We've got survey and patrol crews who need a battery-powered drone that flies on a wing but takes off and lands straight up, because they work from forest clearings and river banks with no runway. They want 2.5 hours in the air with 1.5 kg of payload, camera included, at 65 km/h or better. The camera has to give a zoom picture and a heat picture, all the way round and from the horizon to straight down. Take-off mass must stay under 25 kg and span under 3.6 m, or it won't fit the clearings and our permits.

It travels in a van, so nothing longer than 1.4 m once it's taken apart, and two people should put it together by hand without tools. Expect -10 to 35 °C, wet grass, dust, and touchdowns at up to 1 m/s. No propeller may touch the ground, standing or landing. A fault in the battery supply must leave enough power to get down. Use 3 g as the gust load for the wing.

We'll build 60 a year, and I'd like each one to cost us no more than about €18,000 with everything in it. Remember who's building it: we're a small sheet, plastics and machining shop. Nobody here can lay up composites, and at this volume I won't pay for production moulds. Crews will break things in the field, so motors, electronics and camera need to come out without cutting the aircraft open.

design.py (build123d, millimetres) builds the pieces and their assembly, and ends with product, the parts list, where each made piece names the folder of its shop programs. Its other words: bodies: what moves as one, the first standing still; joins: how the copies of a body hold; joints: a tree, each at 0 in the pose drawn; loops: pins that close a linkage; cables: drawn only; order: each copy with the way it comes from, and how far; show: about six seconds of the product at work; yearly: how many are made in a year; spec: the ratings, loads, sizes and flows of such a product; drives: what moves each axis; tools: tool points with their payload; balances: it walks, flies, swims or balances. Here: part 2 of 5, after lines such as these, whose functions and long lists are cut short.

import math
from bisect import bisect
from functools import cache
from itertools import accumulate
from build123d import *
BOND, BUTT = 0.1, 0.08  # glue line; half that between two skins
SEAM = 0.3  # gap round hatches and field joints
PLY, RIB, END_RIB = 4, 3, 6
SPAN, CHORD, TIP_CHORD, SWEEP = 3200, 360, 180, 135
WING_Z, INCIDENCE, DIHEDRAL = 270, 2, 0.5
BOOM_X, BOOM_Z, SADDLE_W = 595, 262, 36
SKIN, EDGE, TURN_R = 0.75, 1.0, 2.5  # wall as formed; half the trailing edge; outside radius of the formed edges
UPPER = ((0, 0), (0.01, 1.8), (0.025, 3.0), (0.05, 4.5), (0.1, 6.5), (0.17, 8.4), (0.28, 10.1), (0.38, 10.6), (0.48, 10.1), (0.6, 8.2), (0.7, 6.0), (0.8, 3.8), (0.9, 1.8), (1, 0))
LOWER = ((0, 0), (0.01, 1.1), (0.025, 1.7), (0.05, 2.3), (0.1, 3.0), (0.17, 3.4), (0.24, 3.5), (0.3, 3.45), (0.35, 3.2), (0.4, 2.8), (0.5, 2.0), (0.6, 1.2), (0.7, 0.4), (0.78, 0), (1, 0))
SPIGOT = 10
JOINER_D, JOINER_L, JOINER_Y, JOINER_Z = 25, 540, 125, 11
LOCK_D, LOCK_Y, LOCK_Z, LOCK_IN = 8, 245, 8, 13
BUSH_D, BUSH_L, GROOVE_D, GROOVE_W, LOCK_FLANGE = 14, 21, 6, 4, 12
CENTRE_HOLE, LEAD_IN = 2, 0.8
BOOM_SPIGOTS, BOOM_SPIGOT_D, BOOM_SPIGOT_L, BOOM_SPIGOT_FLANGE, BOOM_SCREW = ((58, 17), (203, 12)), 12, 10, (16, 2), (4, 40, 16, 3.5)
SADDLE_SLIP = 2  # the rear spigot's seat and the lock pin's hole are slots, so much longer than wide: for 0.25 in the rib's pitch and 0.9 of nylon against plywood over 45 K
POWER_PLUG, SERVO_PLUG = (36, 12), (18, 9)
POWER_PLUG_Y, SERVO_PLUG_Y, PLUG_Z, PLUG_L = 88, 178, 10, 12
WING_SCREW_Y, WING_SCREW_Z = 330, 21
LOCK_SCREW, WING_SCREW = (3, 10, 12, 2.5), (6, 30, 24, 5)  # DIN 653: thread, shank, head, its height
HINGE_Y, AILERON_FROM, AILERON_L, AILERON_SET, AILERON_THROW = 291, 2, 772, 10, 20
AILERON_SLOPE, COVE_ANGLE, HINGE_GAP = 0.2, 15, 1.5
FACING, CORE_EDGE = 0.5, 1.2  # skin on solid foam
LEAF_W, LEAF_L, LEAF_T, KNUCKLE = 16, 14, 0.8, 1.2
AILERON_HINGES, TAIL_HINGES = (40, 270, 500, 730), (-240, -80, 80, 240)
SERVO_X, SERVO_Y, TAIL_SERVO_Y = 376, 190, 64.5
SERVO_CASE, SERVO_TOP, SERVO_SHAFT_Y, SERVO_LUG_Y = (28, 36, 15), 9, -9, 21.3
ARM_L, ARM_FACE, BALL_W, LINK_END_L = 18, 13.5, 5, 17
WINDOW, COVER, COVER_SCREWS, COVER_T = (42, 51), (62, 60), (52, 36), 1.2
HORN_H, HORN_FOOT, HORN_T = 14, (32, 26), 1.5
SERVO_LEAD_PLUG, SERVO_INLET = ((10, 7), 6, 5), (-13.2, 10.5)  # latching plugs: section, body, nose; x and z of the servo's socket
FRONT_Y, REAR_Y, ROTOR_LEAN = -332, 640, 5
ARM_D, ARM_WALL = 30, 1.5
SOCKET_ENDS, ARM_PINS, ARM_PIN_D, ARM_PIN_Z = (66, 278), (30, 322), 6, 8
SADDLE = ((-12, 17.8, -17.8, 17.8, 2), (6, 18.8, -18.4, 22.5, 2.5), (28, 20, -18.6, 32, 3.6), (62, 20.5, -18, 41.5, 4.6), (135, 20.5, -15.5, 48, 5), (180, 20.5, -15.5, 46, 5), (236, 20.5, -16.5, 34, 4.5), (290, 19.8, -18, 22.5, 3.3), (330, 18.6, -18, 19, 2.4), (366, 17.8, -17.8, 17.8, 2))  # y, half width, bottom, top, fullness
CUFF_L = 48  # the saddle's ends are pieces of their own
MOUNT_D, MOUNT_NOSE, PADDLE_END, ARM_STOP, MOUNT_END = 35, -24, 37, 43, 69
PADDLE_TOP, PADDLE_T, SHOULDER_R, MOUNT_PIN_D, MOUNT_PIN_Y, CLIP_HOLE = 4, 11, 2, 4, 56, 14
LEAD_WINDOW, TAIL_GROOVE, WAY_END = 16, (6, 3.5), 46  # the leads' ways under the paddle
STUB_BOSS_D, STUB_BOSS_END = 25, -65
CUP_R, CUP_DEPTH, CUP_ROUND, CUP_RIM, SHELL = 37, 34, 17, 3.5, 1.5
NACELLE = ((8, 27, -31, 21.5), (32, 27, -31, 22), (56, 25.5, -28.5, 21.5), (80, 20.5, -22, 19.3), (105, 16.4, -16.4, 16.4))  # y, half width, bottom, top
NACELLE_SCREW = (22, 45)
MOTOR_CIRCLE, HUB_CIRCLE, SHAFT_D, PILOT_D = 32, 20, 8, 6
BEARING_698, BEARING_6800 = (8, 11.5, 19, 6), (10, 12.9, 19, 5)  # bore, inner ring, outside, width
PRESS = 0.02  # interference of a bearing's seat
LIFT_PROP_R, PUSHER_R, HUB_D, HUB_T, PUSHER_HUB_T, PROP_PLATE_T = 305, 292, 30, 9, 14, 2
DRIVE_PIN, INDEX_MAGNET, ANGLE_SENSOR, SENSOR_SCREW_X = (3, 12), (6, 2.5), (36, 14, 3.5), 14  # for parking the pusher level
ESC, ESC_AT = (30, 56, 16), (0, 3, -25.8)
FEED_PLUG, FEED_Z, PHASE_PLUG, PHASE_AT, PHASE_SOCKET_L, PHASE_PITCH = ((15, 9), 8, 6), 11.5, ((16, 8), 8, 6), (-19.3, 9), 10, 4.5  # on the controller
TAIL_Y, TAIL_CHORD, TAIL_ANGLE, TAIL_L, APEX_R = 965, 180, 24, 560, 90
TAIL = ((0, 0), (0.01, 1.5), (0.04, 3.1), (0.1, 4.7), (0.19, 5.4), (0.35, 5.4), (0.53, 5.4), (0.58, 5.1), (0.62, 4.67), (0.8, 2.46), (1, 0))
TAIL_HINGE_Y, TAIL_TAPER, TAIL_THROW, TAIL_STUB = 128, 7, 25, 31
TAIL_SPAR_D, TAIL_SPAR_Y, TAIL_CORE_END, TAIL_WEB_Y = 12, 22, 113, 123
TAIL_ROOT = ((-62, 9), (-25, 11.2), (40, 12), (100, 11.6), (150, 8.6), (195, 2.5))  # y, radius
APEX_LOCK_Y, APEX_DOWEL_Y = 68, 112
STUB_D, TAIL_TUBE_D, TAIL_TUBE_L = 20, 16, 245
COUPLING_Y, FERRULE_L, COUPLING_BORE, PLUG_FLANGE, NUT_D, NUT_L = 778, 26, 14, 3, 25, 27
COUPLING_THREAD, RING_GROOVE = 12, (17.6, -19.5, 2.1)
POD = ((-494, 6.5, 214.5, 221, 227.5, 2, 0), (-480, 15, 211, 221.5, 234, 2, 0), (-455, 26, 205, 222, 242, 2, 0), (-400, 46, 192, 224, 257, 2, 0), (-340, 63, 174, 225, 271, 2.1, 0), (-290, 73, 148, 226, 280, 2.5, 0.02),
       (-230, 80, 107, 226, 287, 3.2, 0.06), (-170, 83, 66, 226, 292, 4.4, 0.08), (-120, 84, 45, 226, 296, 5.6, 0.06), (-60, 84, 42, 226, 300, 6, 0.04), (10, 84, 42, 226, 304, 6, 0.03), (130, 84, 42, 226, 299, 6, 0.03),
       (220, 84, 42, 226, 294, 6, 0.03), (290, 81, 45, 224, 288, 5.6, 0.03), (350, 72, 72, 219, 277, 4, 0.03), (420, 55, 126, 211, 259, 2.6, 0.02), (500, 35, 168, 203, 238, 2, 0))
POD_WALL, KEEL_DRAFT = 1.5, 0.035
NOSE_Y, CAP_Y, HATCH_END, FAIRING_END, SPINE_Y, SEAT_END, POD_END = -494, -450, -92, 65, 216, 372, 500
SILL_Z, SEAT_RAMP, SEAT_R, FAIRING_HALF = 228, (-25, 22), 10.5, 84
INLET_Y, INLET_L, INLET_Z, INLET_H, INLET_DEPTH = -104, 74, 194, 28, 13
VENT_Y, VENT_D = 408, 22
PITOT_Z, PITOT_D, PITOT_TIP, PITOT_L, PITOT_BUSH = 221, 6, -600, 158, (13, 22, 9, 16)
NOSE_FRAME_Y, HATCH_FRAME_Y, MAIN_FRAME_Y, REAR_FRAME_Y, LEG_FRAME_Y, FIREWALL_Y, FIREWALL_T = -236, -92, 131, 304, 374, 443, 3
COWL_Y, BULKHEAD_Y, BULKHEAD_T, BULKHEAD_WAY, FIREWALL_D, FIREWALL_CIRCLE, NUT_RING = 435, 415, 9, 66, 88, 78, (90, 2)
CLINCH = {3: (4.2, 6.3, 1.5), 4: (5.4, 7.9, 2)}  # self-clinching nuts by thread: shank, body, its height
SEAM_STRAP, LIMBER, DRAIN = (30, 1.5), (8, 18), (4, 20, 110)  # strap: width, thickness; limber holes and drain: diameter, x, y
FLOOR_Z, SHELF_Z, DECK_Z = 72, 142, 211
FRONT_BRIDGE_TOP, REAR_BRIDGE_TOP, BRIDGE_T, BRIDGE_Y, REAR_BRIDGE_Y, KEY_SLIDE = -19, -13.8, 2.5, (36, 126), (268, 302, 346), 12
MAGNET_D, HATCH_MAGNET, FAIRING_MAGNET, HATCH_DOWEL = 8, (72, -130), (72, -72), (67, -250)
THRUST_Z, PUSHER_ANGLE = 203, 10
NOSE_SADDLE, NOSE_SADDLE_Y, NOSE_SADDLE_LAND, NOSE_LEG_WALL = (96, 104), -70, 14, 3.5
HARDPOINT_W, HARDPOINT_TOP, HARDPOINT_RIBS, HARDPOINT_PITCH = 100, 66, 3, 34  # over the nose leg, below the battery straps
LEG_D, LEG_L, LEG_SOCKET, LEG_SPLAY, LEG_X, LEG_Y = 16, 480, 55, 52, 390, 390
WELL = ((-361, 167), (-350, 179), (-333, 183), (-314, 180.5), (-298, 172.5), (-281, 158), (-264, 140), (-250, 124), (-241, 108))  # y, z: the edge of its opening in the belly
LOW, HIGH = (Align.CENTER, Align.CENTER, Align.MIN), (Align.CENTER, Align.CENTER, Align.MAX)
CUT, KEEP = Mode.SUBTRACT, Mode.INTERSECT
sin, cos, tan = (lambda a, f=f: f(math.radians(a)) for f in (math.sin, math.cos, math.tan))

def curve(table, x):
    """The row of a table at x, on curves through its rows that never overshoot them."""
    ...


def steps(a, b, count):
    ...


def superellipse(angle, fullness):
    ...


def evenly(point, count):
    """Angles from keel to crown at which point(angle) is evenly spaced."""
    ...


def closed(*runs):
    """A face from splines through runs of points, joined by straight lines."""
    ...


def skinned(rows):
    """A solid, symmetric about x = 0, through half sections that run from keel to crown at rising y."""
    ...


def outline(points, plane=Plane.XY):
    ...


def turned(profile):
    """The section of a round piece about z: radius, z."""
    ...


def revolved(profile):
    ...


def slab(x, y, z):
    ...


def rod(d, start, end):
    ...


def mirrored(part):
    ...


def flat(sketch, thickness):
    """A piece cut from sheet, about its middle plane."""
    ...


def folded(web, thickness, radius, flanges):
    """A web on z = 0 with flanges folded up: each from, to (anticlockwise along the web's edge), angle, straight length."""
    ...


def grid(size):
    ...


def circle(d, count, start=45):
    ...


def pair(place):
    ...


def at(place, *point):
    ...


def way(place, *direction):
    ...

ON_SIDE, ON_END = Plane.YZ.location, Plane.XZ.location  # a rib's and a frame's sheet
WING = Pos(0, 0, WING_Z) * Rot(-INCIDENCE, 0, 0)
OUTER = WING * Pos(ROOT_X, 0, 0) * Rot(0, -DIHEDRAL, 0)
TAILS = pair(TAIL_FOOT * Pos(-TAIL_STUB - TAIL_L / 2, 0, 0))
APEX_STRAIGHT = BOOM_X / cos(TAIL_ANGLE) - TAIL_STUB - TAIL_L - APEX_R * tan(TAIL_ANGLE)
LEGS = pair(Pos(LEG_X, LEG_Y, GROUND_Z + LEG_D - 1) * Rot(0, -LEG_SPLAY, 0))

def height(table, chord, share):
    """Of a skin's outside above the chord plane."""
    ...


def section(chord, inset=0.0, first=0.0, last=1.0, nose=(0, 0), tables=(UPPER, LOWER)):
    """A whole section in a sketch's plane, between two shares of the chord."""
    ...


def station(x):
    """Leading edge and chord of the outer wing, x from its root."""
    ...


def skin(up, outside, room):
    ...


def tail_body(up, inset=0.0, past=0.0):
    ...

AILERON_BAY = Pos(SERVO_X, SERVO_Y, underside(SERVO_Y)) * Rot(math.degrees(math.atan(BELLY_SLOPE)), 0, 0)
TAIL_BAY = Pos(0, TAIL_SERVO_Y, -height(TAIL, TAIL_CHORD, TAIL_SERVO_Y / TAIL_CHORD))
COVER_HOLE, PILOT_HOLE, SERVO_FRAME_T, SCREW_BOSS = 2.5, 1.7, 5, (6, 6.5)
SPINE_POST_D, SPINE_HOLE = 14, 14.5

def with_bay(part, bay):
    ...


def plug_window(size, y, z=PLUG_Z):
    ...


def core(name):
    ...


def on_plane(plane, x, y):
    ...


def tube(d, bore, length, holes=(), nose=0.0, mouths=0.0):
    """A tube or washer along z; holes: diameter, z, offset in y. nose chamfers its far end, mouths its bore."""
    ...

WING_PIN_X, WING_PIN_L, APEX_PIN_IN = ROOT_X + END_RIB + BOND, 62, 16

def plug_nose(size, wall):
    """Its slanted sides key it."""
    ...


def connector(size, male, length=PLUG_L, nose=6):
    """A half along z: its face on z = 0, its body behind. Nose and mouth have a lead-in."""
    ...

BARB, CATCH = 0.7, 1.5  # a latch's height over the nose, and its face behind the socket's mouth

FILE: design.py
def latching_plug(size, length, nose):
    """With its latch on the nose, and the pad that frees it on the body; the lever between them is left out."""
    side = size[1] / 2 - 1.7
    with BuildPart() as piece:
        add(connector(size, True, length, nose))
        extrude(outline([(side - 0.5, CATCH), (side + BARB, CATCH), (side, 0.75 * nose), (side - 0.5, 0.75 * nose)], Plane.YZ), amount=size[0] / 8, both=True)
        add(slab((-size[0] / 6, size[0] / 6), (0, size[1] / 2 + BARB), (-0.7 * length, -0.2 * length)))
    return piece.part


def plug_room(size, _, nose):
    """What a socket leaves free for a latching plug."""
    with BuildPart() as room:
        extrude(plug_nose(size, 1.5), amount=nose + 0.5, dir=(0, 0, 1))
        add(slab((-size[0] / 8 - 0.2, size[0] / 8 + 0.2), (0, size[1] / 2 - 1.6 + BARB), (CATCH - 0.05, nose)))
    return room.part


# ---------------------------------------------------------------- control surfaces and their links

LEAF_FACE = KNUCKLE + BOND
AILERON_AXES = pair(OUTER * Pos(AILERON_FROM, HINGE_Y, -EDGE - LEAF_FACE))
AILERONS = [place * Rot(AILERON_SET, 0, 0) for place in AILERON_AXES]
RUDDERS = [place * Pos(0, TAIL_HINGE_Y, height(TAIL, TAIL_CHORD, TAIL_HINGE_Y / TAIL_CHORD)) * Rot(-TAIL_TAPER, 0, 0) * Pos(0, 0, -SKIN - LEAF_FACE) for place in TAILS]
AILERON_CHORDS = [sum(station(AILERON_FROM + x)) - HINGE_Y for x in (0, AILERON_L)]
AILERON_PLAN = [(0, HINGE_GAP), (AILERON_L, HINGE_GAP), (AILERON_L, AILERON_CHORDS[1]), (0, AILERON_CHORDS[0])]
CORE_Z = LEAF_FACE + FACING + BOND
TRAILING = (Vector(AILERON_PLAN[2]) - Vector(AILERON_PLAN[3])).normalized()
AILERON_TOP = Plane((*AILERON_PLAN[3], CORE_Z), x_dir=TRAILING, z_dir=(-TRAILING.Y * AILERON_SLOPE, TRAILING.X * AILERON_SLOPE, 1))
CORE_PLAN = [*AILERON_PLAN[:2], *((x, y - (CORE_EDGE + BOND) / AILERON_SLOPE) for x, y in AILERON_PLAN[2:])]


def aileron_top(x, y):
    return on_plane(AILERON_TOP, x, y)


@cache
def make_port_aileron_core():
    with BuildPart() as piece:
        extrude(outline(CORE_PLAN, Plane.XY.offset(CORE_Z)), amount=20, dir=(0, 0, 1))
        split(bisect_by=AILERON_TOP.offset(-BOND), keep=Keep.BOTTOM)
    return piece.part


def make_starboard_aileron_core():
    return mirrored(make_port_aileron_core())


def make_aileron_lower_skin():
    return flat(outline(AILERON_PLAN), FACING)


def make_aileron_upper_skin():
    corners = [AILERON_TOP.to_local_coords(Vector(x, y, aileron_top(x, y))) for x, y in AILERON_PLAN]
    return flat(outline([(p.X, p.Y) for p in corners]), FACING)


RUDDER_L, RUDDER_CHORD, RUDDER_BEVEL = TAIL_L - 4, (TAIL_CHORD - TAIL_HINGE_Y) / cos(TAIL_TAPER), 7.5
RUDDER_UNDER = Pos(0, RUDDER_CHORD, KNUCKLE) * Rot(2 * TAIL_TAPER, 0, 0)
RUDDER_UNDER_W = round((RUDDER_CHORD - RUDDER_BEVEL) / cos(2 * TAIL_TAPER))
RUDDER_CORE = [(1.8, KNUCKLE - LEAF_T - BOND), at(RUDDER_UNDER, 0, -RUDDER_UNDER_W, BOND)[1:], at(RUDDER_UNDER, 0, -6, BOND)[1:], (RUDDER_CHORD - 6, KNUCKLE), (LEAF_L + 1, KNUCKLE), (LEAF_L + 1, KNUCKLE - LEAF_T - BOND)]


def make_ruddervator_core():
    """With a rebate for the hinge leaves."""
    with BuildPart() as piece:
        extrude(outline(RUDDER_CORE, Plane.YZ), amount=RUDDER_L / 2, both=True)
    return piece.part


def strip(length, width, thickness):
    with BuildSketch() as sketch:
        Rectangle(length, width)
    return flat(sketch.sketch, thickness)


def make_ruddervator_upper_skin():
    return strip(RUDDER_L, round(RUDDER_CHORD - KNUCKLE), FACING)


def make_ruddervator_lower_skin():
    return strip(RUDDER_L, RUDDER_UNDER_W, FACING)


def hinge_leaf(moving):
    """A pinned leaf hinge about x; the leaves are bonded by their upper faces."""
    side, middle = 1 if moving else -1, LEAF_W / 6
    spans = [(-middle + 0.1, middle - 0.1)] if moving else [(-LEAF_W / 2, -middle), (middle, LEAF_W / 2)]
    with BuildPart() as piece:
        add(slab((-LEAF_W / 2, LEAF_W / 2), sorted((side * 1.6, side * LEAF_L)), (KNUCKLE - LEAF_T, KNUCKLE)))
        for span in spans:
            add(rod(2 * KNUCKLE - 0.1, (span[0], 0, 0), (span[1], 0, 0)))
            add(slab(span, sorted((0, side * 2)), (KNUCKLE - LEAF_T, KNUCKLE)))
        add(rod(1.08 if moving else 1, (-LEAF_W / 2, 0, 0), (LEAF_W / 2, 0, 0)), mode=CUT if moving else Mode.ADD)
    return piece.part


HORN_FLANGE = ((0, 2 * HORN_T), (HORN_FOOT[0], 2 * HORN_T), 90, HORN_FOOT[1])


def horn_blade():
    with BuildSketch() as sketch:
        with BuildLine():
            Polyline((0, HORN_H - 3.5), (0, 2 * HORN_T), (HORN_FOOT[0], 2 * HORN_T), (HORN_FOOT[0], 2 * HORN_T + 2), (2.5, HORN_H + 2.4), close=True)
        make_face()
        with Locations((0, HORN_H)):
            Circle(3.5)
    return sketch.sketch


def make_horn():
    with BuildPart() as piece:
        add(folded(horn_blade(), HORN_T, HORN_T, [HORN_FLANGE]))
        add(rod(2, (0, HORN_H, 0), (0, HORN_H, HORN_T)), mode=CUT)
    return piece.part


SERVO_SHAFT = (SERVO_SHAFT_Y, SERVO_CASE[2] / 2)
SERVO_SOCKET = Pos(SERVO_INLET[0], SERVO_CASE[1] / 2, SERVO_INLET[1]) * Rot(90, 0, 0)


def make_servo_case():
    tall, long, thick = SERVO_CASE
    with BuildPart() as piece:
        add(slab((SERVO_TOP - tall, SERVO_TOP), (-long / 2, long / 2), (0, thick)))
        fillet(piece.edges().filter_by(Axis.X), 1.5)
        add(slab((1, 3), (-SERVO_LUG_Y - 3, SERVO_LUG_Y + 3), (1.5, thick - 1.5)))
        add([rod(2.4, (1, side * SERVO_LUG_Y, thick / 2), (3, side * SERVO_LUG_Y, thick / 2)) for side in (1, -1)], mode=CUT)
        add(rod(6.05, (SERVO_TOP - 8, *SERVO_SHAFT), (SERVO_TOP, *SERVO_SHAFT)), mode=CUT)
        add(SERVO_SOCKET * plug_room(*SERVO_LEAD_PLUG), mode=CUT)
    return piece.part


def make_servo_arm():
    """The output with its 25-tooth spline, and the aluminium arm on it."""
    y, z = SERVO_SHAFT
    with BuildPart() as piece:
        with BuildSketch(Plane.YZ.offset(ARM_FACE)):
            with Locations((y, z)):
                Circle(4.5)
            with Locations((y, z - ARM_L / 2)):
                SlotCenterToCenter(ARM_L, 6, rotation=90)
            with Locations((y, z - ARM_L)):
                Circle(1, mode=CUT)
        extrude(amount=-3)
        add(rod(6, (SERVO_TOP - 7.95, y, z), (ARM_FACE, y, z)))
    return piece.part


def make_servo_cover():
    with BuildPart() as piece:
        with BuildSketch():
            RectangleRounded(*COVER, 6)
            with Locations(*grid(COVER_SCREWS)):
                Circle(COVER_HOLE / 2, mode=CUT)
            with Locations((ARM_FACE - 1.5, SERVO_SHAFT_Y)):
                RectangleRounded(5, 28, 1.5, mode=CUT)
        extrude(amount=-COVER_T)
        for side in (1, -1):
            add(slab((-7, 1), sorted((side * (SERVO_CASE[1] / 2 + 0.3), side * (SERVO_LUG_Y + 3.2))), (0, 12)))
            add(rod(PILOT_HOLE, (-7, side * SERVO_LUG_Y, SERVO_SHAFT[1]), (1, side * SERVO_LUG_Y, SERVO_SHAFT[1])), mode=CUT)
    return piece.part


def make_servo_frame():
    """Bonded inside the skin round the window, with a boss for each of the cover's screws."""
    with BuildPart() as piece:
        with BuildSketch():
            RectangleRounded(COVER[0] + 4, COVER[1], 4)
            RectangleRounded(*WINDOW, 2.5, mode=CUT)
        extrude(amount=SERVO_FRAME_T)
        with Locations(*grid(COVER_SCREWS)):
            Cylinder(SCREW_BOSS[0] / 2, SCREW_BOSS[1], align=LOW)
            Cylinder(PILOT_HOLE / 2, SCREW_BOSS[1], align=LOW, mode=CUT)
    return piece.part


def make_link_ball():
    """Along z from the arm's face."""
    with BuildPart() as piece:
        Cylinder(1.6, BALL_W, align=LOW)
        with Locations((0, 0, BALL_W / 2)):
            Sphere(2.35)
        Cylinder(1.05, BALL_W, align=LOW, mode=CUT)
    return piece.part


def make_link_end():
    """The eye about z, the shank along y."""
    with BuildPart() as piece:
        Cylinder(3.8, 2.6)
        add(rod(2.5, (0, 3, 0), (0, 7, 0)))
        add(rod(4, (0, 6, 0), (0, LINK_END_L, 0)))
        Sphere(2.39, mode=CUT)
        add(rod(2, (0, 7, 0), (0, LINK_END_L, 0)), mode=CUT)
    return piece.part


BAYS = [*pair(OUTER * AILERON_BAY * Pos(0, 0, -0.02)), *(place * TAIL_BAY * Pos(0, 0, -0.02) for place in TAILS)]
SURFACES = AILERONS + RUDDERS
HORN_ON = Plane((0, 0, 0), x_dir=(0, 1, 0), z_dir=(-1, 0, 0)).location
HORNS = [*(place * Pos(side * (SERVO_X - AILERON_FROM) + ARM_FACE, 3, KNUCKLE) * HORN_ON for place, side in zip(AILERONS, (1, -1))),
         *(place * RUDDER_UNDER * Pos(ARM_FACE, 0.5 - RUDDER_UNDER_W, -FACING - BOND) * HORN_ON for place in RUDDERS)]
LINK_PINS = [(at(bay, ARM_FACE, SERVO_SHAFT_Y, SERVO_SHAFT[1] - ARM_L), at(horn, 0, HORN_H, 0)) for bay, horn in zip(BAYS, HORNS)]
# Each link's two ends: z along the pin, y toward the other end
LINK_ENDS = [[Plane(a, x_dir=(Vector(b) - Vector(a)).cross(Vector(way(bay, 1, 0, 0))), z_dir=way(bay, 1, 0, 0)).location for a, b in (pins, pins[::-1])] for bay, pins in zip(BAYS, LINK_PINS)]
LINK_L = [math.dist(*pins) for pins in LINK_PINS]
PUSHROD_L = [round(length - 18) for length in LINK_L]


# ---------------------------------------------------------------- booms and drives

WING_IN_SADDLE = Pos(0, 0, WING_Z - BOOM_Z) * Rot(-INCIDENCE, 0, 0)
ARM_BORE = ARM_D + 2 * BOND
# Only the front spigot locates the saddle along the chord. Each hole: y, z, diameter, and how much longer it is that way
SADDLE_BORES = ((JOINER_Y, JOINER_Z, JOINER_D + 0.2, SADDLE_SLIP / 2), (LOCK_Y, LOCK_Z, LOCK_D + 0.2, SADDLE_SLIP))
SADDLE_SEATS = [(y, z, BOOM_SPIGOT_D, slip) for (y, z), slip in zip(BOOM_SPIGOTS, (0, SADDLE_SLIP))]
SPIGOT_SEAT = BOOM_SPIGOT_L + 0.5
LEAN = Rot(0, -ROTOR_LEAN, 0)


def led_in(d, depth):
    """A bore along z with a chamfered mouth."""
    return revolved([(0, -1), (d / 2 + LEAD_IN + 1, -1), (d / 2, LEAD_IN), (d / 2, depth), (0, depth)])


def saddle_hole(x, y, z, d, slip):
    """A circle, or a slot along the chord, in the saddle's plane at x."""
    with BuildSketch(Plane(WING_IN_SADDLE * Pos(x, y, z) * ON_SIDE)) as sketch:
        SlotCenterToCenter(slip, d) if slip else Circle(d / 2)
    return sketch.sketch


def saddle_section(y):
    w, bottom, top, fullness = curve(SADDLE, y)

    def point(angle):
        u, v = superellipse(angle, fullness)
        return w * u, (top + bottom) / 2 + (top - bottom) / 2 * v

    return [(round(x, 6), y, z) for x, z in map(point, evenly(point, 30))]


@cache
def make_port_saddle():
    """The band round the wing between its panels, with a socket for each rotor arm. Two thumb screws clamp it on the centre wing's spigots."""
    front, rear = SADDLE[0][0], SADDLE[-1][0]
    inside = steps(SOCKET_ENDS[0] + 2, SOCKET_ENDS[1] - 2, 6)
    half = SADDLE_W / 2
    with BuildPart() as piece:
        add(skinned([saddle_section(y) for y in steps(front, rear, 60)]))
        add(slab((-half, half), (front - 1, rear + 1), (-50, 80)), mode=KEEP)
        room = closed([(3 - half, y, curve(SADDLE, y)[2] - 5.5) for y in inside], [(3 - half, inside[-1], -11.5)], [(3 - half, inside[0], -11.5)])
        extrude(room, amount=SADDLE_W - 6, dir=(1, 0, 0), mode=CUT)
        add([rod(ARM_BORE, (0, front - 1, 0), (0, SOCKET_ENDS[0], 0)), rod(ARM_BORE, (0, SOCKET_ENDS[1], 0), (0, rear + 1, 0))], mode=CUT)
        add([rod(22, (0, y - 4, 0), (0, y + 4, 0)) for y in SOCKET_ENDS], mode=CUT)
        for holes, wall, side, depth in ((SADDLE_BORES, 2.4, 1, SADDLE_W + 1), (SADDLE_SEATS, 2, -1, SPIGOT_SEAT)):
            for y, z, d, slip in holes:
                boss = Solid.extrude(saddle_hole(2 - half, y, z, d + 2 * wall, slip).face(), (SADDLE_W - 4, 0, 0))
                add(boss.cut(rod(ARM_BORE, (0, front, 0), (0, SOCKET_ENDS[0], 0))))
                extrude(saddle_hole(side * half, y, z, d, slip), amount=depth, dir=(-side, 0, 0), mode=CUT)
                loft([saddle_hole(side * (half + out), y, z, d + 2 * (LEAD_IN + out), slip) for out in (1, -LEAD_IN)], ruled=True, mode=CUT)
        for y, z, _, slip in SADDLE_SEATS:
            extrude(saddle_hole(0, y, z, BOOM_SCREW[0] + 0.5, slip), amount=half + 1, both=True, mode=CUT)
        for size, y, side in ((POWER_PLUG, POWER_PLUG_Y, -1), (SERVO_PLUG, SERVO_PLUG_Y, 1)):
            extrude(WING_IN_SADDLE * Pos(side * (half + 1), 0, 0) * ON_SIDE * plug_window(size, y), amount=PLUG_L + 2, dir=(-side, 0, 0), mode=CUT)
        add([rod(ARM_PIN_D + BOND, at(LEAN, -SADDLE_W, y, ARM_PIN_Z), at(LEAN, SADDLE_W, y, ARM_PIN_Z)) for y in ARM_PINS], mode=CUT)
    return piece.part


def make_starboard_saddle():
    return mirrored(make_port_saddle())


def make_boom_cuff():
    bore = ARM_BORE / 2
    with BuildPart() as piece:
        with BuildSketch(Plane.XZ):
            with BuildLine():
                Polyline((SADDLE[0][1], 0), (bore, 0), (bore, CUFF_L), (bore + 0.9, CUFF_L))
                ThreePointArc((bore + 0.9, CUFF_L), (bore + 1.4, CUFF_L / 2), (SADDLE[0][1], 0))
            make_face()
        revolve(axis=Axis.Z)
    return piece.part


def rotor_arm(motor_y, socket_y, pin_y):
    run = lambda y: abs(y - motor_y) - ARM_STOP
    return tube(ARM_D, ARM_D - 2 * ARM_WALL, run(socket_y), [(MOUNT_PIN_D + BOND, MOUNT_PIN_Y - ARM_STOP, 0), (ARM_PIN_D + BOND, run(pin_y), -ARM_PIN_Z)])


ARM_PIN_L = 33


def arm_pin_profile():
    r, h = ARM_PIN_D / 2, ARM_PIN_L / 2
    return [(0, -h), (r - 0.5, -h), (r, 0.5 - h), (r, h - 0.5), (r - 0.5, h), (0, h)]


def make_arm_pin():
    return revolved(arm_pin_profile())


def mount_profile(rear):
    """Radius and y, from the axis round the outside to the arm's socket."""
    r, boss, bore = MOUNT_D / 2, STUB_BOSS_D / 2, ARM_BORE / 2
    stub = [(0, -ARM_STOP), (STUB_D / 2 + BOND, -ARM_STOP), (STUB_D / 2 + BOND, STUB_BOSS_END), (boss - 0.5, STUB_BOSS_END), (boss, STUB_BOSS_END + 0.5), (boss, -PADDLE_END + 7), (r, -20)]
    nose = stub if rear else [(0, MOUNT_NOSE), (r - 4, MOUNT_NOSE), (r, MOUNT_NOSE + 4)]
    return [*nose, (r, MOUNT_END - 0.5), (r - 0.5, MOUNT_END), (bore + 0.5, MOUNT_END), (bore, MOUNT_END - 0.5), (bore, ARM_STOP), (0, ARM_STOP)]


def motor_mount(rear):
    """Turned about y, then milled to a paddle under the motor. The leads pass below the paddle, so that its shoulders stay whole."""
    under = PADDLE_TOP - PADDLE_T
    with BuildPart() as piece:
        revolve(outline(mount_profile(rear)), Axis.Y)
        with BuildSketch(Plane.YZ):
            with Locations((0, PADDLE_TOP + MOUNT_D / 2), (0, under - MOUNT_D / 2)):
                RectangleRounded(2 * PADDLE_END, MOUNT_D, SHOULDER_R)
        extrude(amount=MOUNT_D, both=True, mode=CUT)
        for width, start, floor in [(LEAD_WINDOW, 0, under)] + [(TAIL_GROOVE[0], -WAY_END, under + TAIL_GROOVE[1])] * rear:
            with BuildSketch(Plane.XY.offset(floor)):
                with Locations((0, (start + WAY_END) / 2)):
                    SlotOverall(WAY_END - start, width, rotation=90)
            extrude(amount=-MOUNT_D, mode=CUT)
        with Locations(*circle(MOTOR_CIRCLE, 4)):
            Hole(2.25)
        Hole(CLIP_HOLE / 2)
        add(rod(MOUNT_PIN_D + BOND, (-MOUNT_D, MOUNT_PIN_Y, 0), (MOUNT_D, MOUNT_PIN_Y, 0)), mode=CUT)
    return piece.part


def make_front_motor_mount():
    return motor_mount(False)


def make_rear_motor_mount():
    return motor_mount(True)


@cache
def nacelle_fairing(inset):
    """The bulge between cup and arm."""
    sections = []
    for y in steps(NACELLE[0][0] + inset, NACELLE[-1][0] - 9 * inset, 5):
        w, bottom, top = curve(NACELLE, y)
        with BuildSketch(Plane.XZ.offset(-y)) as sketch:
            with Locations((0, (top + bottom) / 2)):
                Ellipse(w - inset, (top - bottom) / 2 - inset)
        sections.append(sketch.sketch.face().outer_wire())
    return Solid.make_loft(sections)


def cup(inset):
    with BuildPart() as piece:
        with Locations((0, 0, CUP_RIM + inset)):
            Cylinder(CUP_R - inset, CUP_DEPTH + CUP_RIM, align=HIGH)
        fillet(piece.edges().sort_by(Axis.Z)[0], CUP_ROUND - inset)
    return piece.part


def nacelle_posts(d, low, high):
    return [rod(d, (side * NACELLE_SCREW[0], NACELLE_SCREW[1], low), (side * NACELLE_SCREW[0], NACELLE_SCREW[1], high)) for side in (1, -1)]


NECK = rod(ARM_BORE, (0, MOUNT_END, 0), (0, NACELLE[-1][0] + 1, 0))


@cache
def make_front_nacelle():
    with BuildPart() as piece:
        add(nacelle_fairing(0))
        add(cup(0))
        add([nacelle_fairing(SHELL), cup(SHELL), NECK], mode=CUT)
        add(nacelle_posts(8, -3, 1))
        add([slab((-CUP_R + 8, CUP_R - 8), (0, 200), (0, 50)), slab((-50, 50), (-50, 50), (CUP_RIM, 50))], mode=CUT)
        add(nacelle_posts(2.5, -4, 1) + nacelle_posts(4.8, -CUP_DEPTH, -3), mode=CUT)
        # Pad for the speed controller, with cooling slots each side of it
        add(slab((-8, 8), (-16, 16), (SHELL / 2 - CUP_DEPTH, ESC_AT[2] - BOND)))
        add([slab((x - 1.5, x + 1.5), (-10, 10), (-CUP_DEPTH - 1, ESC_AT[2] - 3)) for x in (-17, -11.5, 11.5, 17)], mode=CUT)
    return piece.part


def make_rear_nacelle():
    with BuildPart() as piece:
        add(make_front_nacelle())
        add(rod(STUB_BOSS_D + 1, (0, -50, 0), (0, -28, 0)), mode=CUT)
        add(slab((-STUB_BOSS_D / 2 - 0.6, STUB_BOSS_D / 2 + 0.6), (-50, -28), (-2, 10)), mode=CUT)
    return piece.part


def make_nacelle_cowl():
    with BuildPart() as piece:
        add(nacelle_fairing(0))
        add([nacelle_fairing(SHELL), NECK], mode=CUT)
        add(nacelle_posts(7.6, -1, 7))
        add([slab((-50, 50), (0, 200), (-50, 0)), rod(2 * CUP_R + 0.6, (0, 0, -1), (0, 0, 50))], mode=CUT)
        add(nacelle_posts(1.7, -1, 7), mode=CUT)
    return piece.part


def stator_teeth(size, more=0.0):
    radius, _, slots, _ = size
    with BuildSketch(Plane.XY.offset(10 - more)) as sketch:
        Circle(radius - 15 + more)
        with PolarLocations((radius - 4.4) / 2, slots):
            Rectangle(radius - 4.6, 60 / slots + 2 * more)
    return sketch.sketch


def motor_stator(size):
    """Base with its bearing tube, and the laminated core on it."""
    radius, tall = size[:2]
    seat, width = (BEARING_698[2] - PRESS) / 2, BEARING_698[3]
    with BuildPart() as piece:
        revolve(turned([(seat, 0), (radius - 3, 0), (radius - 1, 2), (radius - 1, 5), (12, 5), (12, tall - 8), (seat, tall - 8), (seat, tall - 8 - width), (8, tall - 8 - width), (8, width), (seat, width)]), Axis.Z)
        extrude(stator_teeth(size), amount=tall - 21)
        add(rod(16, (0, 0, 0), (0, 0, tall)), mode=CUT)
        add(rod(2 * seat, (0, 0, tall - 8 - width), (0, 0, tall)), mode=CUT)
        add([rod(4, (x, y, 0), (x, y, 5)) for x, y in circle(MOTOR_CIRCLE, 4)], mode=CUT)
        add([rod(6, (x, y, 0), (x, y, 5)) for x, y in circle(2 * radius - 14, 8, 0)], mode=CUT)
    return piece.part


def motor_winding(size):
    radius, tall, slots, _ = size
    with BuildPart() as piece:
        with BuildSketch(Plane.XY.offset(7.5)):
            Circle(radius - 6)
            Circle(radius - 14.5, mode=CUT)
            with PolarLocations(radius - 8, slots, 180 / slots):
                Rectangle(9, 0.6, mode=CUT)
        extrude(amount=tall - 16)
        extrude(stator_teeth(size, 0.01), amount=tall - 21 + 0.02, mode=CUT)
    return piece.part

def motor_rotor(size, nose_d, nose_l, tapped):
    """Bell with magnets and shaft; the shaft's tail has the clip's groove."""
    radius, tall, _, magnets = size
    r, ring = SHAFT_D / 2, BEARING_698[1] / 2
    with BuildPart() as piece:
        revolve(turned([(0, -2.2), (r, -2.2), (r, -0.75), (3, -0.75), (3, 0), (r, 0), (r, tall - 8), (ring, tall - 8), (ring, tall - 7), (14, tall - 7), (16, tall - 2.5), (radius - 2, tall - 5), (radius - 2, 6), (radius, 6), (radius, tall - 4.5), (radius - 2, tall - 2.5), (HUB_D / 2, tall), (nose_d / 2, tall), (nose_d / 2, tall + nose_l), (0, tall + nose_l)]), Axis.Z)
        with BuildSketch(Plane.XY.offset(10)):
            with PolarLocations(radius - 2.8, magnets):
                Rectangle(2.4, round(5 * (radius - 4) / magnets, 1))
        extrude(amount=tall - 21)
        with BuildSketch(Plane.XY.offset(tall - 6)):
            with PolarLocations((radius + 14) / 2, 8):
                Ellipse((radius - 21) / 2, radius / 5.5)
        extrude(amount=7, mode=CUT)
        for x, y in tapped:
            add(rod(3, (x, y, tall - 7), (x, y, tall)), mode=CUT)
    return piece.part


def bearing_ring(size, inner):
    bore, middle, outside, width = size
    return tube(middle, bore, width) if inner else tube(outside, middle + 0.2, width)


def make_shaft_clip():
    with BuildPart() as piece:
        with BuildSketch():
            Circle(6)
            Circle(3, mode=CUT)
            with Locations((5, 0)):
                Rectangle(10, 5.3, mode=CUT)
        extrude(amount=0.7)
    return piece.part


def propeller(radius, blade, hand, hub_t, bore, holes):
    """Two blades along x; hand 1 turns anticlockwise seen from +z."""
    sections = []
    for share in steps(blade[0][0], 1, 9):
        chord, pitch, thick, ahead, up = curve(blade, share)
        sides = [[(share * radius, hand * (ahead - chord * s * cos(pitch) + z * sin(pitch)), up - chord * s * sin(pitch) + z * cos(pitch))
                  for s in (k * k for k in steps(0, 1, 8)) for z in [side * thick * (1.3 * s**0.5 * (1 - s) + 0.12 * s) + 0.12 * chord * s * (1 - s) * min(1, 4 * share)]] for side in (1, -1)]
        sections.append(closed(sides[0][::-1] + sides[1][1:]).outer_wire())
    with BuildPart() as piece:
        with PolarLocations(0, 2):
            add(Solid.make_loft(sections))
        add([rod(HUB_D + 2, (0, 0, -10), (0, 0, 0)), rod(HUB_D + 2, (0, 0, hub_t), (0, 0, hub_t + 10))], mode=CUT)
        Cylinder(HUB_D / 2, hub_t, align=LOW)
        add([rod(d, (x, y, 0), (x, y, hub_t)) for x, y, d in ((0, 0, bore), *((x, y, 3.2) for x, y in holes))], mode=CUT)
    return piece.part


def make_propeller_plate():
    with BuildSketch() as sketch:
        Circle(HUB_D / 2)
        with Locations(*circle(HUB_CIRCLE, 4)):
            Circle(1.7, mode=CUT)
        Circle(PILOT_D / 2, mode=CUT)
    return flat(sketch.sketch, PROP_PLATE_T)


PUSHER_WASHER_T, PUSHER_WASHER_BORE = 3, 8.4


def washer_profile():
    bore, r = PUSHER_WASHER_BORE / 2, HUB_D / 2 - 1
    return [(bore, 0), (r, 0), (r, 1), (9, PUSHER_WASHER_T), (bore, PUSHER_WASHER_T)]


def make_pusher_washer():
    return revolved(washer_profile())


def make_angle_sensor():
    """Bridges the magnet on the tail of the cruise motor's shaft."""
    with BuildPart() as piece:
        add(unit(ANGLE_SENSOR, 4))
        Cylinder(ANGLE_SENSOR[1] / 2 - 0.5, 2 * ANGLE_SENSOR[2], align=LOW)
        Cylinder(INDEX_MAGNET[0] / 2 + 1.5, INDEX_MAGNET[1] + 0.5, align=LOW, mode=CUT)
        with Locations((SENSOR_SCREW_X, 0), (-SENSOR_SCREW_X, 0)):
            Hole(1.6)
    return piece.part


def unit(size, corner=2.0):
    """The case of a bought unit, standing on z = 0."""
    with BuildPart() as piece:
        with BuildSketch():
            RectangleRounded(*size[:2], corner)
        extrude(amount=size[2])
    return piece.part


def speed_controller(size):
    with BuildPart() as piece:
        add(unit(size, 5))
        with Locations((0, 0, size[2])), GridLocations(4, 1, int(size[0] / 4) - 2, 1):
            Box(2, size[1] - 16, 2.5, align=HIGH, mode=CUT)
    return piece.part


FEED_SOCKET = Pos(0, ESC[1] / 2, FEED_Z) * Rot(90, 0, 0)
PHASE_SOCKET = Plane((*PHASE_AT, ESC[2] / 2), x_dir=(0, 0, -1), z_dir=(0, 1, 0)).location


def make_lift_controller():
    """With a socket for supply and signals in its end, and one for the phases on its side."""
    with BuildPart() as piece:
        add(speed_controller(ESC))
        add(PHASE_SOCKET * unit((*PHASE_PLUG[0], PHASE_SOCKET_L)))
        add(slab((PHASE_AT[0], 0), (PHASE_AT[1], PHASE_AT[1] + PHASE_SOCKET_L), (2, ESC[2] - 3)))
        add([FEED_SOCKET * plug_room(*FEED_PLUG), PHASE_SOCKET * plug_room(*PHASE_PLUG)], mode=CUT)
    return piece.part


def make_cruise_controller():
    """Lies across the pod, with sockets on its top for the motor's phases and the angle sensor."""
    with BuildPart() as piece:
        add(Rot(0, 0, 90) * speed_controller(CRUISE_ESC))
        for place, plug in zip(CRUISE_SOCKETS, (PHASE_PLUG, SERVO_LEAD_PLUG)):
            add(place * unit((*plug[0], PHASE_SOCKET_L)))
            add(place * plug_room(*plug), mode=CUT)
    return piece.part


# ---------------------------------------------------------------- tail

FERRULE_SPIGOT, PLUG_SPIGOTS, PLUG_BORE, CONTACT_L = 20, (30, 25), 9, 12
RELIEF = (18.4, 3)


def ferrule_profile():
    """Radius and z; z = 0 is the coupling's face."""
    r, bore, spigot, end = STUB_D / 2, COUPLING_BORE / 2, STUB_D / 2 - ARM_WALL - BOND / 2, -FERRULE_L - FERRULE_SPIGOT
    notch = lambda d, z, w: [(r, z), (d / 2, z), (d / 2, z + w), (r, z + w)]
    return [(bore, end), (spigot - 0.4, end), (spigot, end + 0.4), (spigot, -FERRULE_L), (r, -FERRULE_L), *notch(*RING_GROOVE), *notch(RELIEF[0], -COUPLING_THREAD - RELIEF[1], RELIEF[1]), (r, -0.8), (r - 0.8, 0), (bore + 0.4, 0), (bore, -0.4)]


def plug_profile():
    r, bore, (front, rear) = COUPLING_BORE / 2, PLUG_BORE / 2, PLUG_SPIGOTS
    end = PLUG_FLANGE + rear
    return [(bore, -front), (r - 1.025, -front), (r - 0.025, 1 - front), (r - 0.025, 0), (9.2, 0), (9.2, PLUG_FLANGE), (r - 0.05, PLUG_FLANGE), (r - 0.05, end - 0.5), (r - 0.55, end), (bore, end)]


NUT_LIP, NUT_LIP_D, NUT_SKIRT_D, NUT_THREAD = 3, TAIL_TUBE_D + 0.3, STUB_D + 0.2, (-13, 0.5)


def nut_profile():
    r, thread, end = NUT_D / 2, STUB_D / 2, PLUG_FLANGE + NUT_LIP
    lip, skirt = NUT_LIP_D / 2, NUT_SKIRT_D / 2
    return [(skirt + 0.5, end - NUT_L), (r - 1, end - NUT_L), (r, end - NUT_L + 1), (r, end - 2), (r - 2, end), (lip, end), (lip, PLUG_FLANGE), (skirt, PLUG_FLANGE), (skirt, NUT_THREAD[1]), (thread, NUT_THREAD[1]), (thread, NUT_THREAD[0]), (skirt, NUT_THREAD[0]), (skirt, end - NUT_L + 0.5)]


def make_coupling_ferrule():
    return revolved(ferrule_profile())


def make_coupling_plug():
    return revolved(plug_profile())


def make_coupling_nut():
    return revolved(nut_profile())


def o_ring(bore, cord):
    with BuildPart() as piece:
        Torus((bore + cord) / 2, cord / 2)
    return piece.part


def tail_skin(up):
    with BuildPart() as piece:
        add(skin(up, tail_body(up), tail_body(up, SKIN, 5)))
        split(bisect_by=Plane.XZ.offset(-TAIL_SKIN_END), keep=Keep.TOP)
    return piece.part


TAIL_SKIN_END = TAIL_HINGE_Y - 1.4


def make_tail_upper_skin():
    return tail_skin(1)


def make_tail_lower_skin():
    return with_bay(tail_skin(-1), TAIL_BAY)


def tail_section(inset=0.0, first=0.0, last=1.0):
    return section(TAIL_CHORD, inset, first, last, tables=(TAIL, TAIL))


TAIL_SPAR_HOLE = TAIL_SPAR_D + 2 * BOND
TAIL_SPIGOT_END = (TAIL_WEB_Y - 2) / TAIL_CHORD


def tail_bay_room():
    with BuildSketch() as sketch:
        with Locations((0, TAIL_SERVO_Y)):
            RectangleRounded(COVER[0] + 8, COVER[1] + 3, 3)
    return sketch.sketch


def make_tail_core():
    """Backs both skins and their seam; the servo's bay is open to its hollow."""
    with BuildPart() as piece:
        add(core("tail"))
        extrude(tail_bay_room(), amount=-TAIL_CHORD / 10, mode=CUT)
    return piece.part


def make_tail_web():
    """Closes the panel at the hinge line; each hinge's leaf lies in a notch, bonded to web and skin."""
    inside = round(height(TAIL, TAIL_CHORD, (TAIL_WEB_Y + RIB) / TAIL_CHORD) - SKIN - BOND, 1)
    with BuildSketch() as sketch:
        Rectangle(TAIL_L - 1, 2 * inside)
        with Locations(*[(x, inside) for x in TAIL_HINGES]):
            Rectangle(LEAF_W + 1, 2 * LEAF_T, mode=CUT)
    return flat(sketch.sketch, RIB)


def tail_pocket():
    with BuildSketch() as sketch:
        with Locations((68, 0)):
            RectangleRounded(66, 16, 5)
    return sketch.sketch


def make_tail_root():
    """The spindle on the tail tube, and the panel's first stretch; the panel runs toward -x."""
    with BuildPart() as piece:
        spindle = closed([(curve(TAIL_ROOT, y)[0], y, 0) for y in steps(TAIL_ROOT[0][0], TAIL_ROOT[-1][0], 12)], [(0, TAIL_ROOT[-1][0], 0)], [(0, TAIL_ROOT[0][0], 0)])
        revolve(spindle, Axis.Y)
        extrude(Plane.YZ.offset(-1) * tail_section(), amount=TAIL_STUB - 1, dir=(-1, 0, 0))
        extrude(Plane.YZ.offset(-TAIL_STUB) * tail_section(SKIN + 2 * BOND, 0.002, TAIL_SPIGOT_END), amount=SPIGOT, dir=(-1, 0, 0))
        tube_end = COUPLING_Y + PLUG_FLANGE + TAIL_TUBE_L - TAIL_Y
        add([rod(TAIL_TUBE_D + 2 * BOND, (0, -70, 0), (0, tube_end, 0)), rod(TAIL_TUBE_D - 2, (0, 0, 0), (0, 130, 0)), rod(TAIL_SPAR_HOLE, (-11, TAIL_SPAR_Y, 0), (-50, TAIL_SPAR_Y, 0))], mode=CUT)
        extrude(Plane.YZ.offset(-10) * tail_pocket(), amount=40, dir=(-1, 0, 0), mode=CUT)
        add(slab((-12, 0), (tube_end + 3, 96), (-5, 5)), mode=CUT)
    return piece.part


APEX_SLOPE = Rot(0, TAIL_ANGLE, 0) * Pos(0, 0, APEX_R)


def along_apex(d, y, start, end):
    return rod(d, (start, y, APEX_R), (end, y, APEX_R))


@cache
def apex_blank():
    """The port half of the bend between the panels, about the bend's centre."""
    top = Pos(0, 0, APEX_R) * ON_SIDE
    down = way(APEX_SLOPE, 1, 0, 0)
    with BuildPart() as piece:
        revolve(top * tail_section(), Axis.Y, TAIL_ANGLE)
        extrude(APEX_SLOPE * ON_SIDE * tail_section(), amount=APEX_STRAIGHT, dir=down)
        extrude(APEX_SLOPE * Pos(APEX_STRAIGHT, 0, 0) * ON_SIDE * tail_section(SKIN + 2 * BOND, 0.002, TAIL_SPIGOT_END), amount=SPIGOT, dir=down)
        revolve(Rot(0, 15, 0) * top * tail_pocket(), Axis.Y, TAIL_ANGLE - 15, mode=CUT)
        extrude(APEX_SLOPE * ON_SIDE * tail_pocket(), amount=APEX_STRAIGHT + SPIGOT + 1, dir=down, mode=CUT)
        add(rod(TAIL_SPAR_HOLE, at(APEX_SLOPE, 0, TAIL_SPAR_Y, 0), at(APEX_SLOPE, 50, TAIL_SPAR_Y, 0)), mode=CUT)
        # Lightened from the joint's face
        with BuildSketch(Plane(top)):
            with Locations((35, 0)):
                RectangleRounded(46, 14, 5)
            with Locations((92, 0)):
                RectangleRounded(28, 15, 5)
            with Locations((128, 0)):
                RectangleRounded(20, 8, 3)
        revolve(axis=Axis.Y, revolution_arc=12, mode=CUT)
        split(bisect_by=Plane.YZ.offset(BOND))
        add(along_apex(5.1, APEX_DOWEL_Y, 0, 12.5), mode=CUT)
    return piece.part


def make_port_apex():
    with BuildPart() as piece:
        add(apex_blank())
        add(along_apex(LOCK_D + BOND, APEX_LOCK_Y, 0, APEX_PIN_IN), mode=CUT)
    return piece.part


def make_starboard_apex():
    with BuildPart() as piece:
        add(mirrored(apex_blank()))
        add(along_apex(BUSH_D + 2 * BOND, APEX_LOCK_Y, 0, -BUSH_L - BOND), mode=CUT)
        add(rod(5, (-LOCK_IN - BOND, APEX_LOCK_Y, APEX_R), (-LOCK_IN - BOND, APEX_LOCK_Y, APEX_R + 20)), mode=CUT)
    return piece.part


# ---------------------------------------------------------------- pod


def pod_point(row, angle):
    w, keel, widest, crown, fullness, waist = row
    if angle > 0:
        return w * cos(angle), widest + (crown - widest) * sin(angle)
    u, v = superellipse(angle, fullness)
    return w * u * (1 - waist * sin(90 * min(-v / 0.6, 1)) ** 2), widest + (widest - keel) * v + KEEL_DRAFT * w * u * v * v


def pod_outline(y, inset=0.0, count=44):
    """Half a section from keel to crown as (x, z), moved in by inset square to the skin."""
    row, before, after = (curve(POD, y + dy) for dy in (0, -0.5, 0.5))
    points = []
    for angle in evenly(lambda a: pod_point(row, a), count):
        (x, z), a, b = (pod_point(row, min(max(angle + turn, -90), 90)) for turn in (0, -0.1, 0.1))
        nx, nz = (b[1] - a[1]) / math.dist(a, b), (a[0] - b[0]) / math.dist(a, b)
        p, q = pod_point(before, angle), pod_point(after, angle)
        move = inset * math.hypot(1, nx * (q[0] - p[0]) + nz * (q[1] - p[1]))
        points.append((x - move * nx if abs(angle) < 89.999 else 0, z - move * nz))
    return points


@cache
def pod_body(inset=0.0, front=NOSE_Y, rear=POD_END):
    count = max(round((rear - front) / 9), 16)
    return skinned([[(x, y, z) for x, z in pod_outline(y, inset)] for y in steps(front, rear, count)])


def half_width(y, z, inset=POD_WALL + BOND):
    points = pod_outline(y, inset, 88)
    (x0, z0), (x1, z1) = next(p for p in zip(points, points[1:]) if p[1][1] >= z)
    return x0 + (x1 - x0) * (z - z0) / (z1 - z0)


def seat_line():
    """The pod's upper edge in (y, z): along the sill, up to the wing, along its underside and up behind it."""
    wing = [at(WING, 0, y, -max(height(LOWER, CHORD, min((y + slid) / CHORD, 1)) for slid in steps(0, KEY_SLIDE, 4)) - SEAM)[1:] for y in steps(SEAT_RAMP[1], SEAT_END, 28)]
    return [(NOSE_Y, SILL_Z), (SEAT_RAMP[0], SILL_Z)], wing


@cache
def above_seat():
    sill, wing = seat_line()
    with BuildSketch() as sketch:
        add(closed([sill[0]], [sill[1]], wing, [(SEAT_END, 400)], [(NOSE_Y, 400)]))
        fillet([v for v in sketch.vertices() if min(math.dist((v.X, v.Y), p) for p in (sill[1], wing[-1])) < 0.01], SEAT_R)
    return sketch.sketch


def seat_body(lift=0.0):
    return Solid.extrude(Plane.YZ.offset(-100) * above_seat().face().moved(Location((-lift, lift))), (200, 0, 0))


def inlet_plan(more=0.0):
    """A sunken NACA inlet in (y, z)."""
    with BuildSketch() as sketch:
        edge = [(INLET_Y - INLET_L * (1 - s), INLET_H / 2 * (0.3 + 0.7 * s * s * (3 - 2 * s)) + more) for s in steps(0, 1, 6)]
        edge[0], edge[-1] = (edge[0][0] - more, edge[0][1]), (edge[-1][0] + more, edge[-1][1])
        add(closed([(y, INLET_Z + h) for y, h in edge], [(y, INLET_Z - h) for y, h in edge[::-1]]))
        fillet(sketch.vertices(), 2.2)
    return sketch.sketch


LEG_HOLE = (LEG_D + 1, at(LEGS[0], 0, 0, LEG_L - 100), at(LEGS[0], 0, 0, LEG_L))
DRAIN_HOLE = (DRAIN[0], (*DRAIN[1:], 35), (*DRAIN[1:], 50))
VENT_HOLE = (VENT_D, (0, VENT_Y - 5, 282), (0, VENT_Y + 5, 246))  # the motor's cooling inlet on the pod's back


@cache
def make_port_pod_half():
    with BuildPart() as piece:
        add(pod_body())
        add(slab((BUTT, 100), (CAP_Y + BOND, COWL_Y), (0, 400)), mode=KEEP)
        add(pod_body(POD_WALL, CAP_Y - 8, POD_END + 8), mode=CUT)
        add(seat_body(), mode=CUT)
        for opening in (inlet_plan(), closed(WELL)):
            extrude(Plane.YZ * opening, amount=100, dir=(1, 0, 0), mode=CUT)
        add([rod(*LEG_HOLE), rod(*VENT_HOLE), rod(*DRAIN_HOLE)], mode=CUT)
    return piece.part


def on_starboard_side(y, z, sunk=-SEAM):
    """At the pod's skin, with z pointing out."""
    spot = lambda dy, dz: Vector(-half_width(y + dy, z + dz, sunk), y + dy, z + dz)
    return Plane(spot(0, 0), z_dir=(spot(0, 5) - spot(0, -5)).cross(spot(5, 0) - spot(-5, 0))).location


ARMING, ARMING_L = on_starboard_side(-254, 200), 19  # the arming button
ARMING_HOLE = (8 + BOND, at(ARMING, 0, 0, 2), at(ARMING, 0, 0, -8))


def make_starboard_pod_half():
    with BuildPart() as piece:
        add(mirrored(make_port_pod_half()))
        add(rod(*ARMING_HOLE), mode=CUT)
    return piece.part


STRAP_TOP = POD_WALL + 2 * BOND + SEAM_STRAP[1]  # from the pod's outside to what stands on a strap
STRAP_JOINT = MAIN_FRAME_Y + PLY / 2
narrow_face = lambda y, thickness: y if y < 0 else y + thickness


def seam_strap(front, rear, frames=(), pads=(), ribs=()):
    """Both halves of the pod lap onto it, by ten times their wall. Where the belly slopes, a frame stands on a level seat."""
    half, shell = SEAM_STRAP[0] / 2, pod_body(POD_WALL + BOND, front - 5, rear + 5)
    plan, room = slab((-half, half), (front, rear), (0, 215)), pod_body(STRAP_TOP - BOND, front - 5, rear + 5)
    with BuildPart() as piece:
        add(shell)
        add(plan + pads, mode=KEEP)
        add(room - ribs, mode=CUT)
        for y in frames:
            frame = Solid.extrude(Plane.XZ.offset(-y) * pod_section(narrow_face(y, PLY), STRAP_TOP - BOND / 2).face(), (0, PLY, 0))
            add((shell & slab((1 - half, half - 1), (y, y + PLY), (0, SHELF_Z))) - frame)
    return piece.part


def hardpoint():
    """The pad over the nose leg, and its ribs: two cheeks for the keel beam, and cross ribs, of which the first lies on the hatch frame."""
    half, cheek, front = HARDPOINT_W / 2, PLY / 2 + BOND, HATCH_FRAME_Y + PLY + BOND
    stations = [front + k * HARDPOINT_PITCH for k in range(HARDPOINT_RIBS)]
    rear = stations[-1] + RIB
    with BuildPart() as ribs:
        add([slab((-half - 1, half + 1), (y, y + RIB), (0, HARDPOINT_TOP)) for y in stations])
        add(slab((-cheek - RIB, cheek + RIB), (front, rear), (0, HARDPOINT_TOP)))
        add(slab((-cheek, cheek), (front, rear), (0, HARDPOINT_TOP)), mode=CUT)
        chamfer(ribs.edges().filter_by(Axis.Y).group_by(Axis.Z)[-1].group_by(lambda e: abs(e.center().X))[0], LEAD_IN)
    return [slab((-half, half), (front, rear), (0, HARDPOINT_TOP + 1))], ribs.solids()


def make_front_keel_strap():
    """Bonded to frames and keel beam before the shells go on; the limber holes run on through its hardpoint. The keel's strap is in two lengths."""
    d, x = LIMBER
    z = curve(POD, NOSE_SADDLE_Y)[1] + STRAP_TOP
    with BuildPart() as piece:
        add(seam_strap(NOSE_FRAME_Y - PLY, STRAP_JOINT - BOND / 2, [NOSE_FRAME_Y], *hardpoint()))
        add([rod(d, (side * x, HATCH_FRAME_Y, z), (side * x, HATCH_FRAME_Y + HARDPOINT_RIBS * HARDPOINT_PITCH, z)) for side in (1, -1)], mode=CUT)
    return piece.part


def make_rear_keel_strap():
    return seam_strap(STRAP_JOINT + BOND / 2, BULKHEAD_Y - SEAM, [REAR_FRAME_Y, LEG_FRAME_Y])


def make_chin_strap():
    return seam_strap(CAP_Y + 8, WELL[0][0] + 4)


COWL_SCREWS = pair(on_starboard_side(FIREWALL_Y - 3, THRUST_Z + 5, SEAM))
along_cowl_screws = lambda d, low, high: [rod(d, at(place, 0, 0, low), at(place, 0, 0, high)) for place in COWL_SCREWS]


def make_tail_cowl():
    """The pod's end comes off for the firewall's screws."""
    with BuildPart() as piece:
        add(pod_body(0, COWL_Y + SEAM, POD_END))
        add(pod_body(POD_WALL, COWL_Y - 8, POD_END + 8), mode=CUT)
        add(along_cowl_screws(COVER_HOLE, -5, 1) + along_cowl_screws(4.6, 0, 3), mode=CUT)
    return piece.part


def make_motor_bulkhead():
    """Its flange is bonded into the shell; four screws clamp its web between the firewall and the nut ring."""
    web = FIREWALL_Y - BULKHEAD_T
    with BuildPart() as piece:
        add(pod_body(POD_WALL + BOND, BULKHEAD_Y, FIREWALL_Y))
        add(pod_body(POD_WALL + 2, BULKHEAD_Y - 5, web), mode=CUT)
        add([rod(d, (x, web - 1, THRUST_Z + z), (x, FIREWALL_Y, THRUST_Z + z)) for x, z, d in ((0, 0, BULKHEAD_WAY), *((x, z, 4.5) for x, z in circle(FIREWALL_CIRCLE, 4)))], mode=CUT)
        add([rod(VENT_D + 1, *VENT_HOLE[1:]), *along_cowl_screws(PILOT_HOLE, -8, 0)], mode=CUT)
    return piece.part


def nut_ring_blank():
    with BuildSketch() as sketch:
        Circle(NUT_RING[0] / 2)
        Circle(BULKHEAD_WAY / 2, mode=CUT)
    return flat(sketch.sketch, NUT_RING[1])


def make_nut_ring():
    """Lies ahead of the bulkhead's web, and spreads the screws' pull over it."""
    with BuildPart() as piece:
        add(nut_ring_blank())
        with Locations(*circle(FIREWALL_CIRCLE, 4)):
            Hole(CLINCH[4][0] / 2)
    return piece.part


HATCH_WALL = 1.3


def make_hatch():
    with BuildPart() as piece:
        add(pod_body())
        add(slab((-100, 100), (CAP_Y + SEAM, HATCH_END - SEAM), (SILL_Z + SEAM, 400)), mode=KEEP)
        add(pod_body(HATCH_WALL, CAP_Y - 8, HATCH_END + 8), mode=CUT)
    return piece.part


def make_nose_cap():
    with BuildPart() as piece:
        add(pod_body(0, NOSE_Y, CAP_Y))
        extrude(Plane.XZ.offset(1 - CAP_Y) * pod_section(CAP_Y, POD_WALL + 2 * BOND), amount=7, dir=(0, 1, 0))
        add(pod_body(POD_WALL + 1.8, NOSE_Y + 18, CAP_Y - 1), mode=CUT)
        extrude(Plane.XZ.offset(4 - CAP_Y) * pod_section(CAP_Y - 5, POD_WALL + 1.8), amount=12, dir=(0, 1, 0), mode=CUT)
        add(rod(PITOT_BUSH[2] + 2 * BOND, (0, NOSE_Y - 1, PITOT_Z), (0, CAP_Y, PITOT_Z)), mode=CUT)
    return piece.part


def wing_body(more):
    """The centre wing where it crosses the pod, grown by more."""
    return Solid.extrude(section(CHORD, -more).moved(WING * Pos(-100, 0, 0) * ON_SIDE), (200, 0, 0))


FAIRING_LUG = (14, 4)


def make_root_fairing():
    """Closes the pod between hatch and wing; its flange lies on the wing's nose."""
    x, y = FAIRING_MAGNET
    top = SILL_Z + SEAM
    with BuildPart() as flange:
        add(wing_body(SEAM + 1))
        add(slab((-FAIRING_HALF, FAIRING_HALF), (-10, FAIRING_END), (WING_Z + 1, 400)), mode=KEEP)
    with BuildPart() as piece:
        add(pod_body(0, HATCH_END, FAIRING_END))
        add(seat_body(SEAM), mode=KEEP)
        add(flange.part)
        add(pod_body(POD_WALL, HATCH_END - 8, FAIRING_END - 24), mode=CUT)
        add(wing_body(SEAM), mode=CUT)
        add(slab((-100, 100), (SEAT_RAMP[1] - 10, FAIRING_END + 1), (0, WING_Z)), mode=CUT)
        for side in (1, -1):
            add(slab(sorted((side * (x - FAIRING_LUG[0] / 2), side * (half_width(y, top, 0) - 0.7))), (y - FAIRING_LUG[0] / 2, y + FAIRING_LUG[0] / 2), (top + 0.01, top + FAIRING_LUG[1])))
            add(rod(MAGNET_D + 2 * BOND, (side * x, y, top - 1), (side * x, y, top + 3)), mode=CUT)
    return piece.part


SPINE_EDGE, SPINE_BLEND = 1.1, 142  # it runs out on the wing with an edge that can be printed


def spine_plan():
    edge = []
    for share in steps(0, 1, 14):
        y = SPINE_Y + SPINE_BLEND * share**2
        w, _, widest, crown, *_ = curve(POD, y)
        rise = at(WING, 0, y, height(UPPER, CHORD, y / CHORD) + SPINE_EDGE)[2] - widest
        edge.append((w * math.sqrt(1 - (rise / (crown - widest)) ** 2), y))
    return closed(edge, [(100, SEAT_END + 1)], [(-100, SEAT_END + 1)], [(-x, y) for x, y in edge[::-1]])


def make_spine():
    """The pod's back where it lies on the wing, with the post for the wing screw."""
    screw = lambda d, low, high: rod(d, at(WING, 0, WING_SCREW_Y, low), at(WING, 0, WING_SCREW_Y, high))
    with BuildPart() as piece:
        add(pod_body(0, SPINE_Y - 2, SEAT_END))
        add(seat_body(SEAM), mode=KEEP)
        extrude(spine_plan(), amount=400, dir=(0, 0, 1), mode=KEEP)
        add(pod_body(POD_WALL, SPINE_Y + 46, SEAT_END + 8).cut(screw(WING_SCREW[2] + 4, WING_SCREW_Z - 3, 40)), mode=CUT)
        add(wing_body(BOND), mode=CUT)
        add(slab((-100, 100), (0, at(WING, 0, CHORD + SEAM, 0)[1]), (0, at(WING, 0, CHORD, EDGE + SEAM)[2])), mode=CUT)
        add(screw(SPINE_POST_D, SKIN - EDGE + BOND, WING_SCREW_Z))
        add([screw(6.6, -5, 40), screw(WING_SCREW[2] + 1, WING_SCREW_Z, 40)], mode=CUT)
    return piece.part


def make_port_air_duct():
    """The inlet's ramp and walls, bonded behind its opening."""
    side = half_width(INLET_Y, INLET_Z, 0)
    front = INLET_Y - INLET_L
    ramp = lambda more: outline([(half_width(front, INLET_Z) - 0.5 - more, front - 10), (half_width(front, INLET_Z) - 0.5 - more, front), (side - INLET_DEPTH - more, INLET_Y), (side - INLET_DEPTH - more, INLET_Y + 10), (100, INLET_Y + 10), (100, front - 10)])
    with BuildPart() as room:
        extrude(Plane.YZ * inlet_plan(), amount=100, dir=(1, 0, 0))
        add(slab((0, 100), (INLET_Y - 3, INLET_Y + 10), (INLET_Z - INLET_H / 2 + 2.5, INLET_Z + INLET_H / 2 - 2.5)))
        extrude(ramp(0), amount=400, dir=(0, 0, 1), mode=KEEP)
    with BuildPart() as piece:
        extrude(Plane.YZ * inlet_plan(3), amount=100, dir=(1, 0, 0))
        extrude(ramp(1.5), amount=400, dir=(0, 0, 1), mode=KEEP)
        add(pod_body(POD_WALL + BOND, front - 10, INLET_Y + 10), mode=KEEP)
        add(room.part, mode=CUT)
    return piece.part


def make_starboard_air_duct():
    return mirrored(make_port_air_duct())


def pod_section(y, inset):
    half = pod_outline(y, inset)
    return closed(half, [(-x, z) for x, z in half[::-1]])
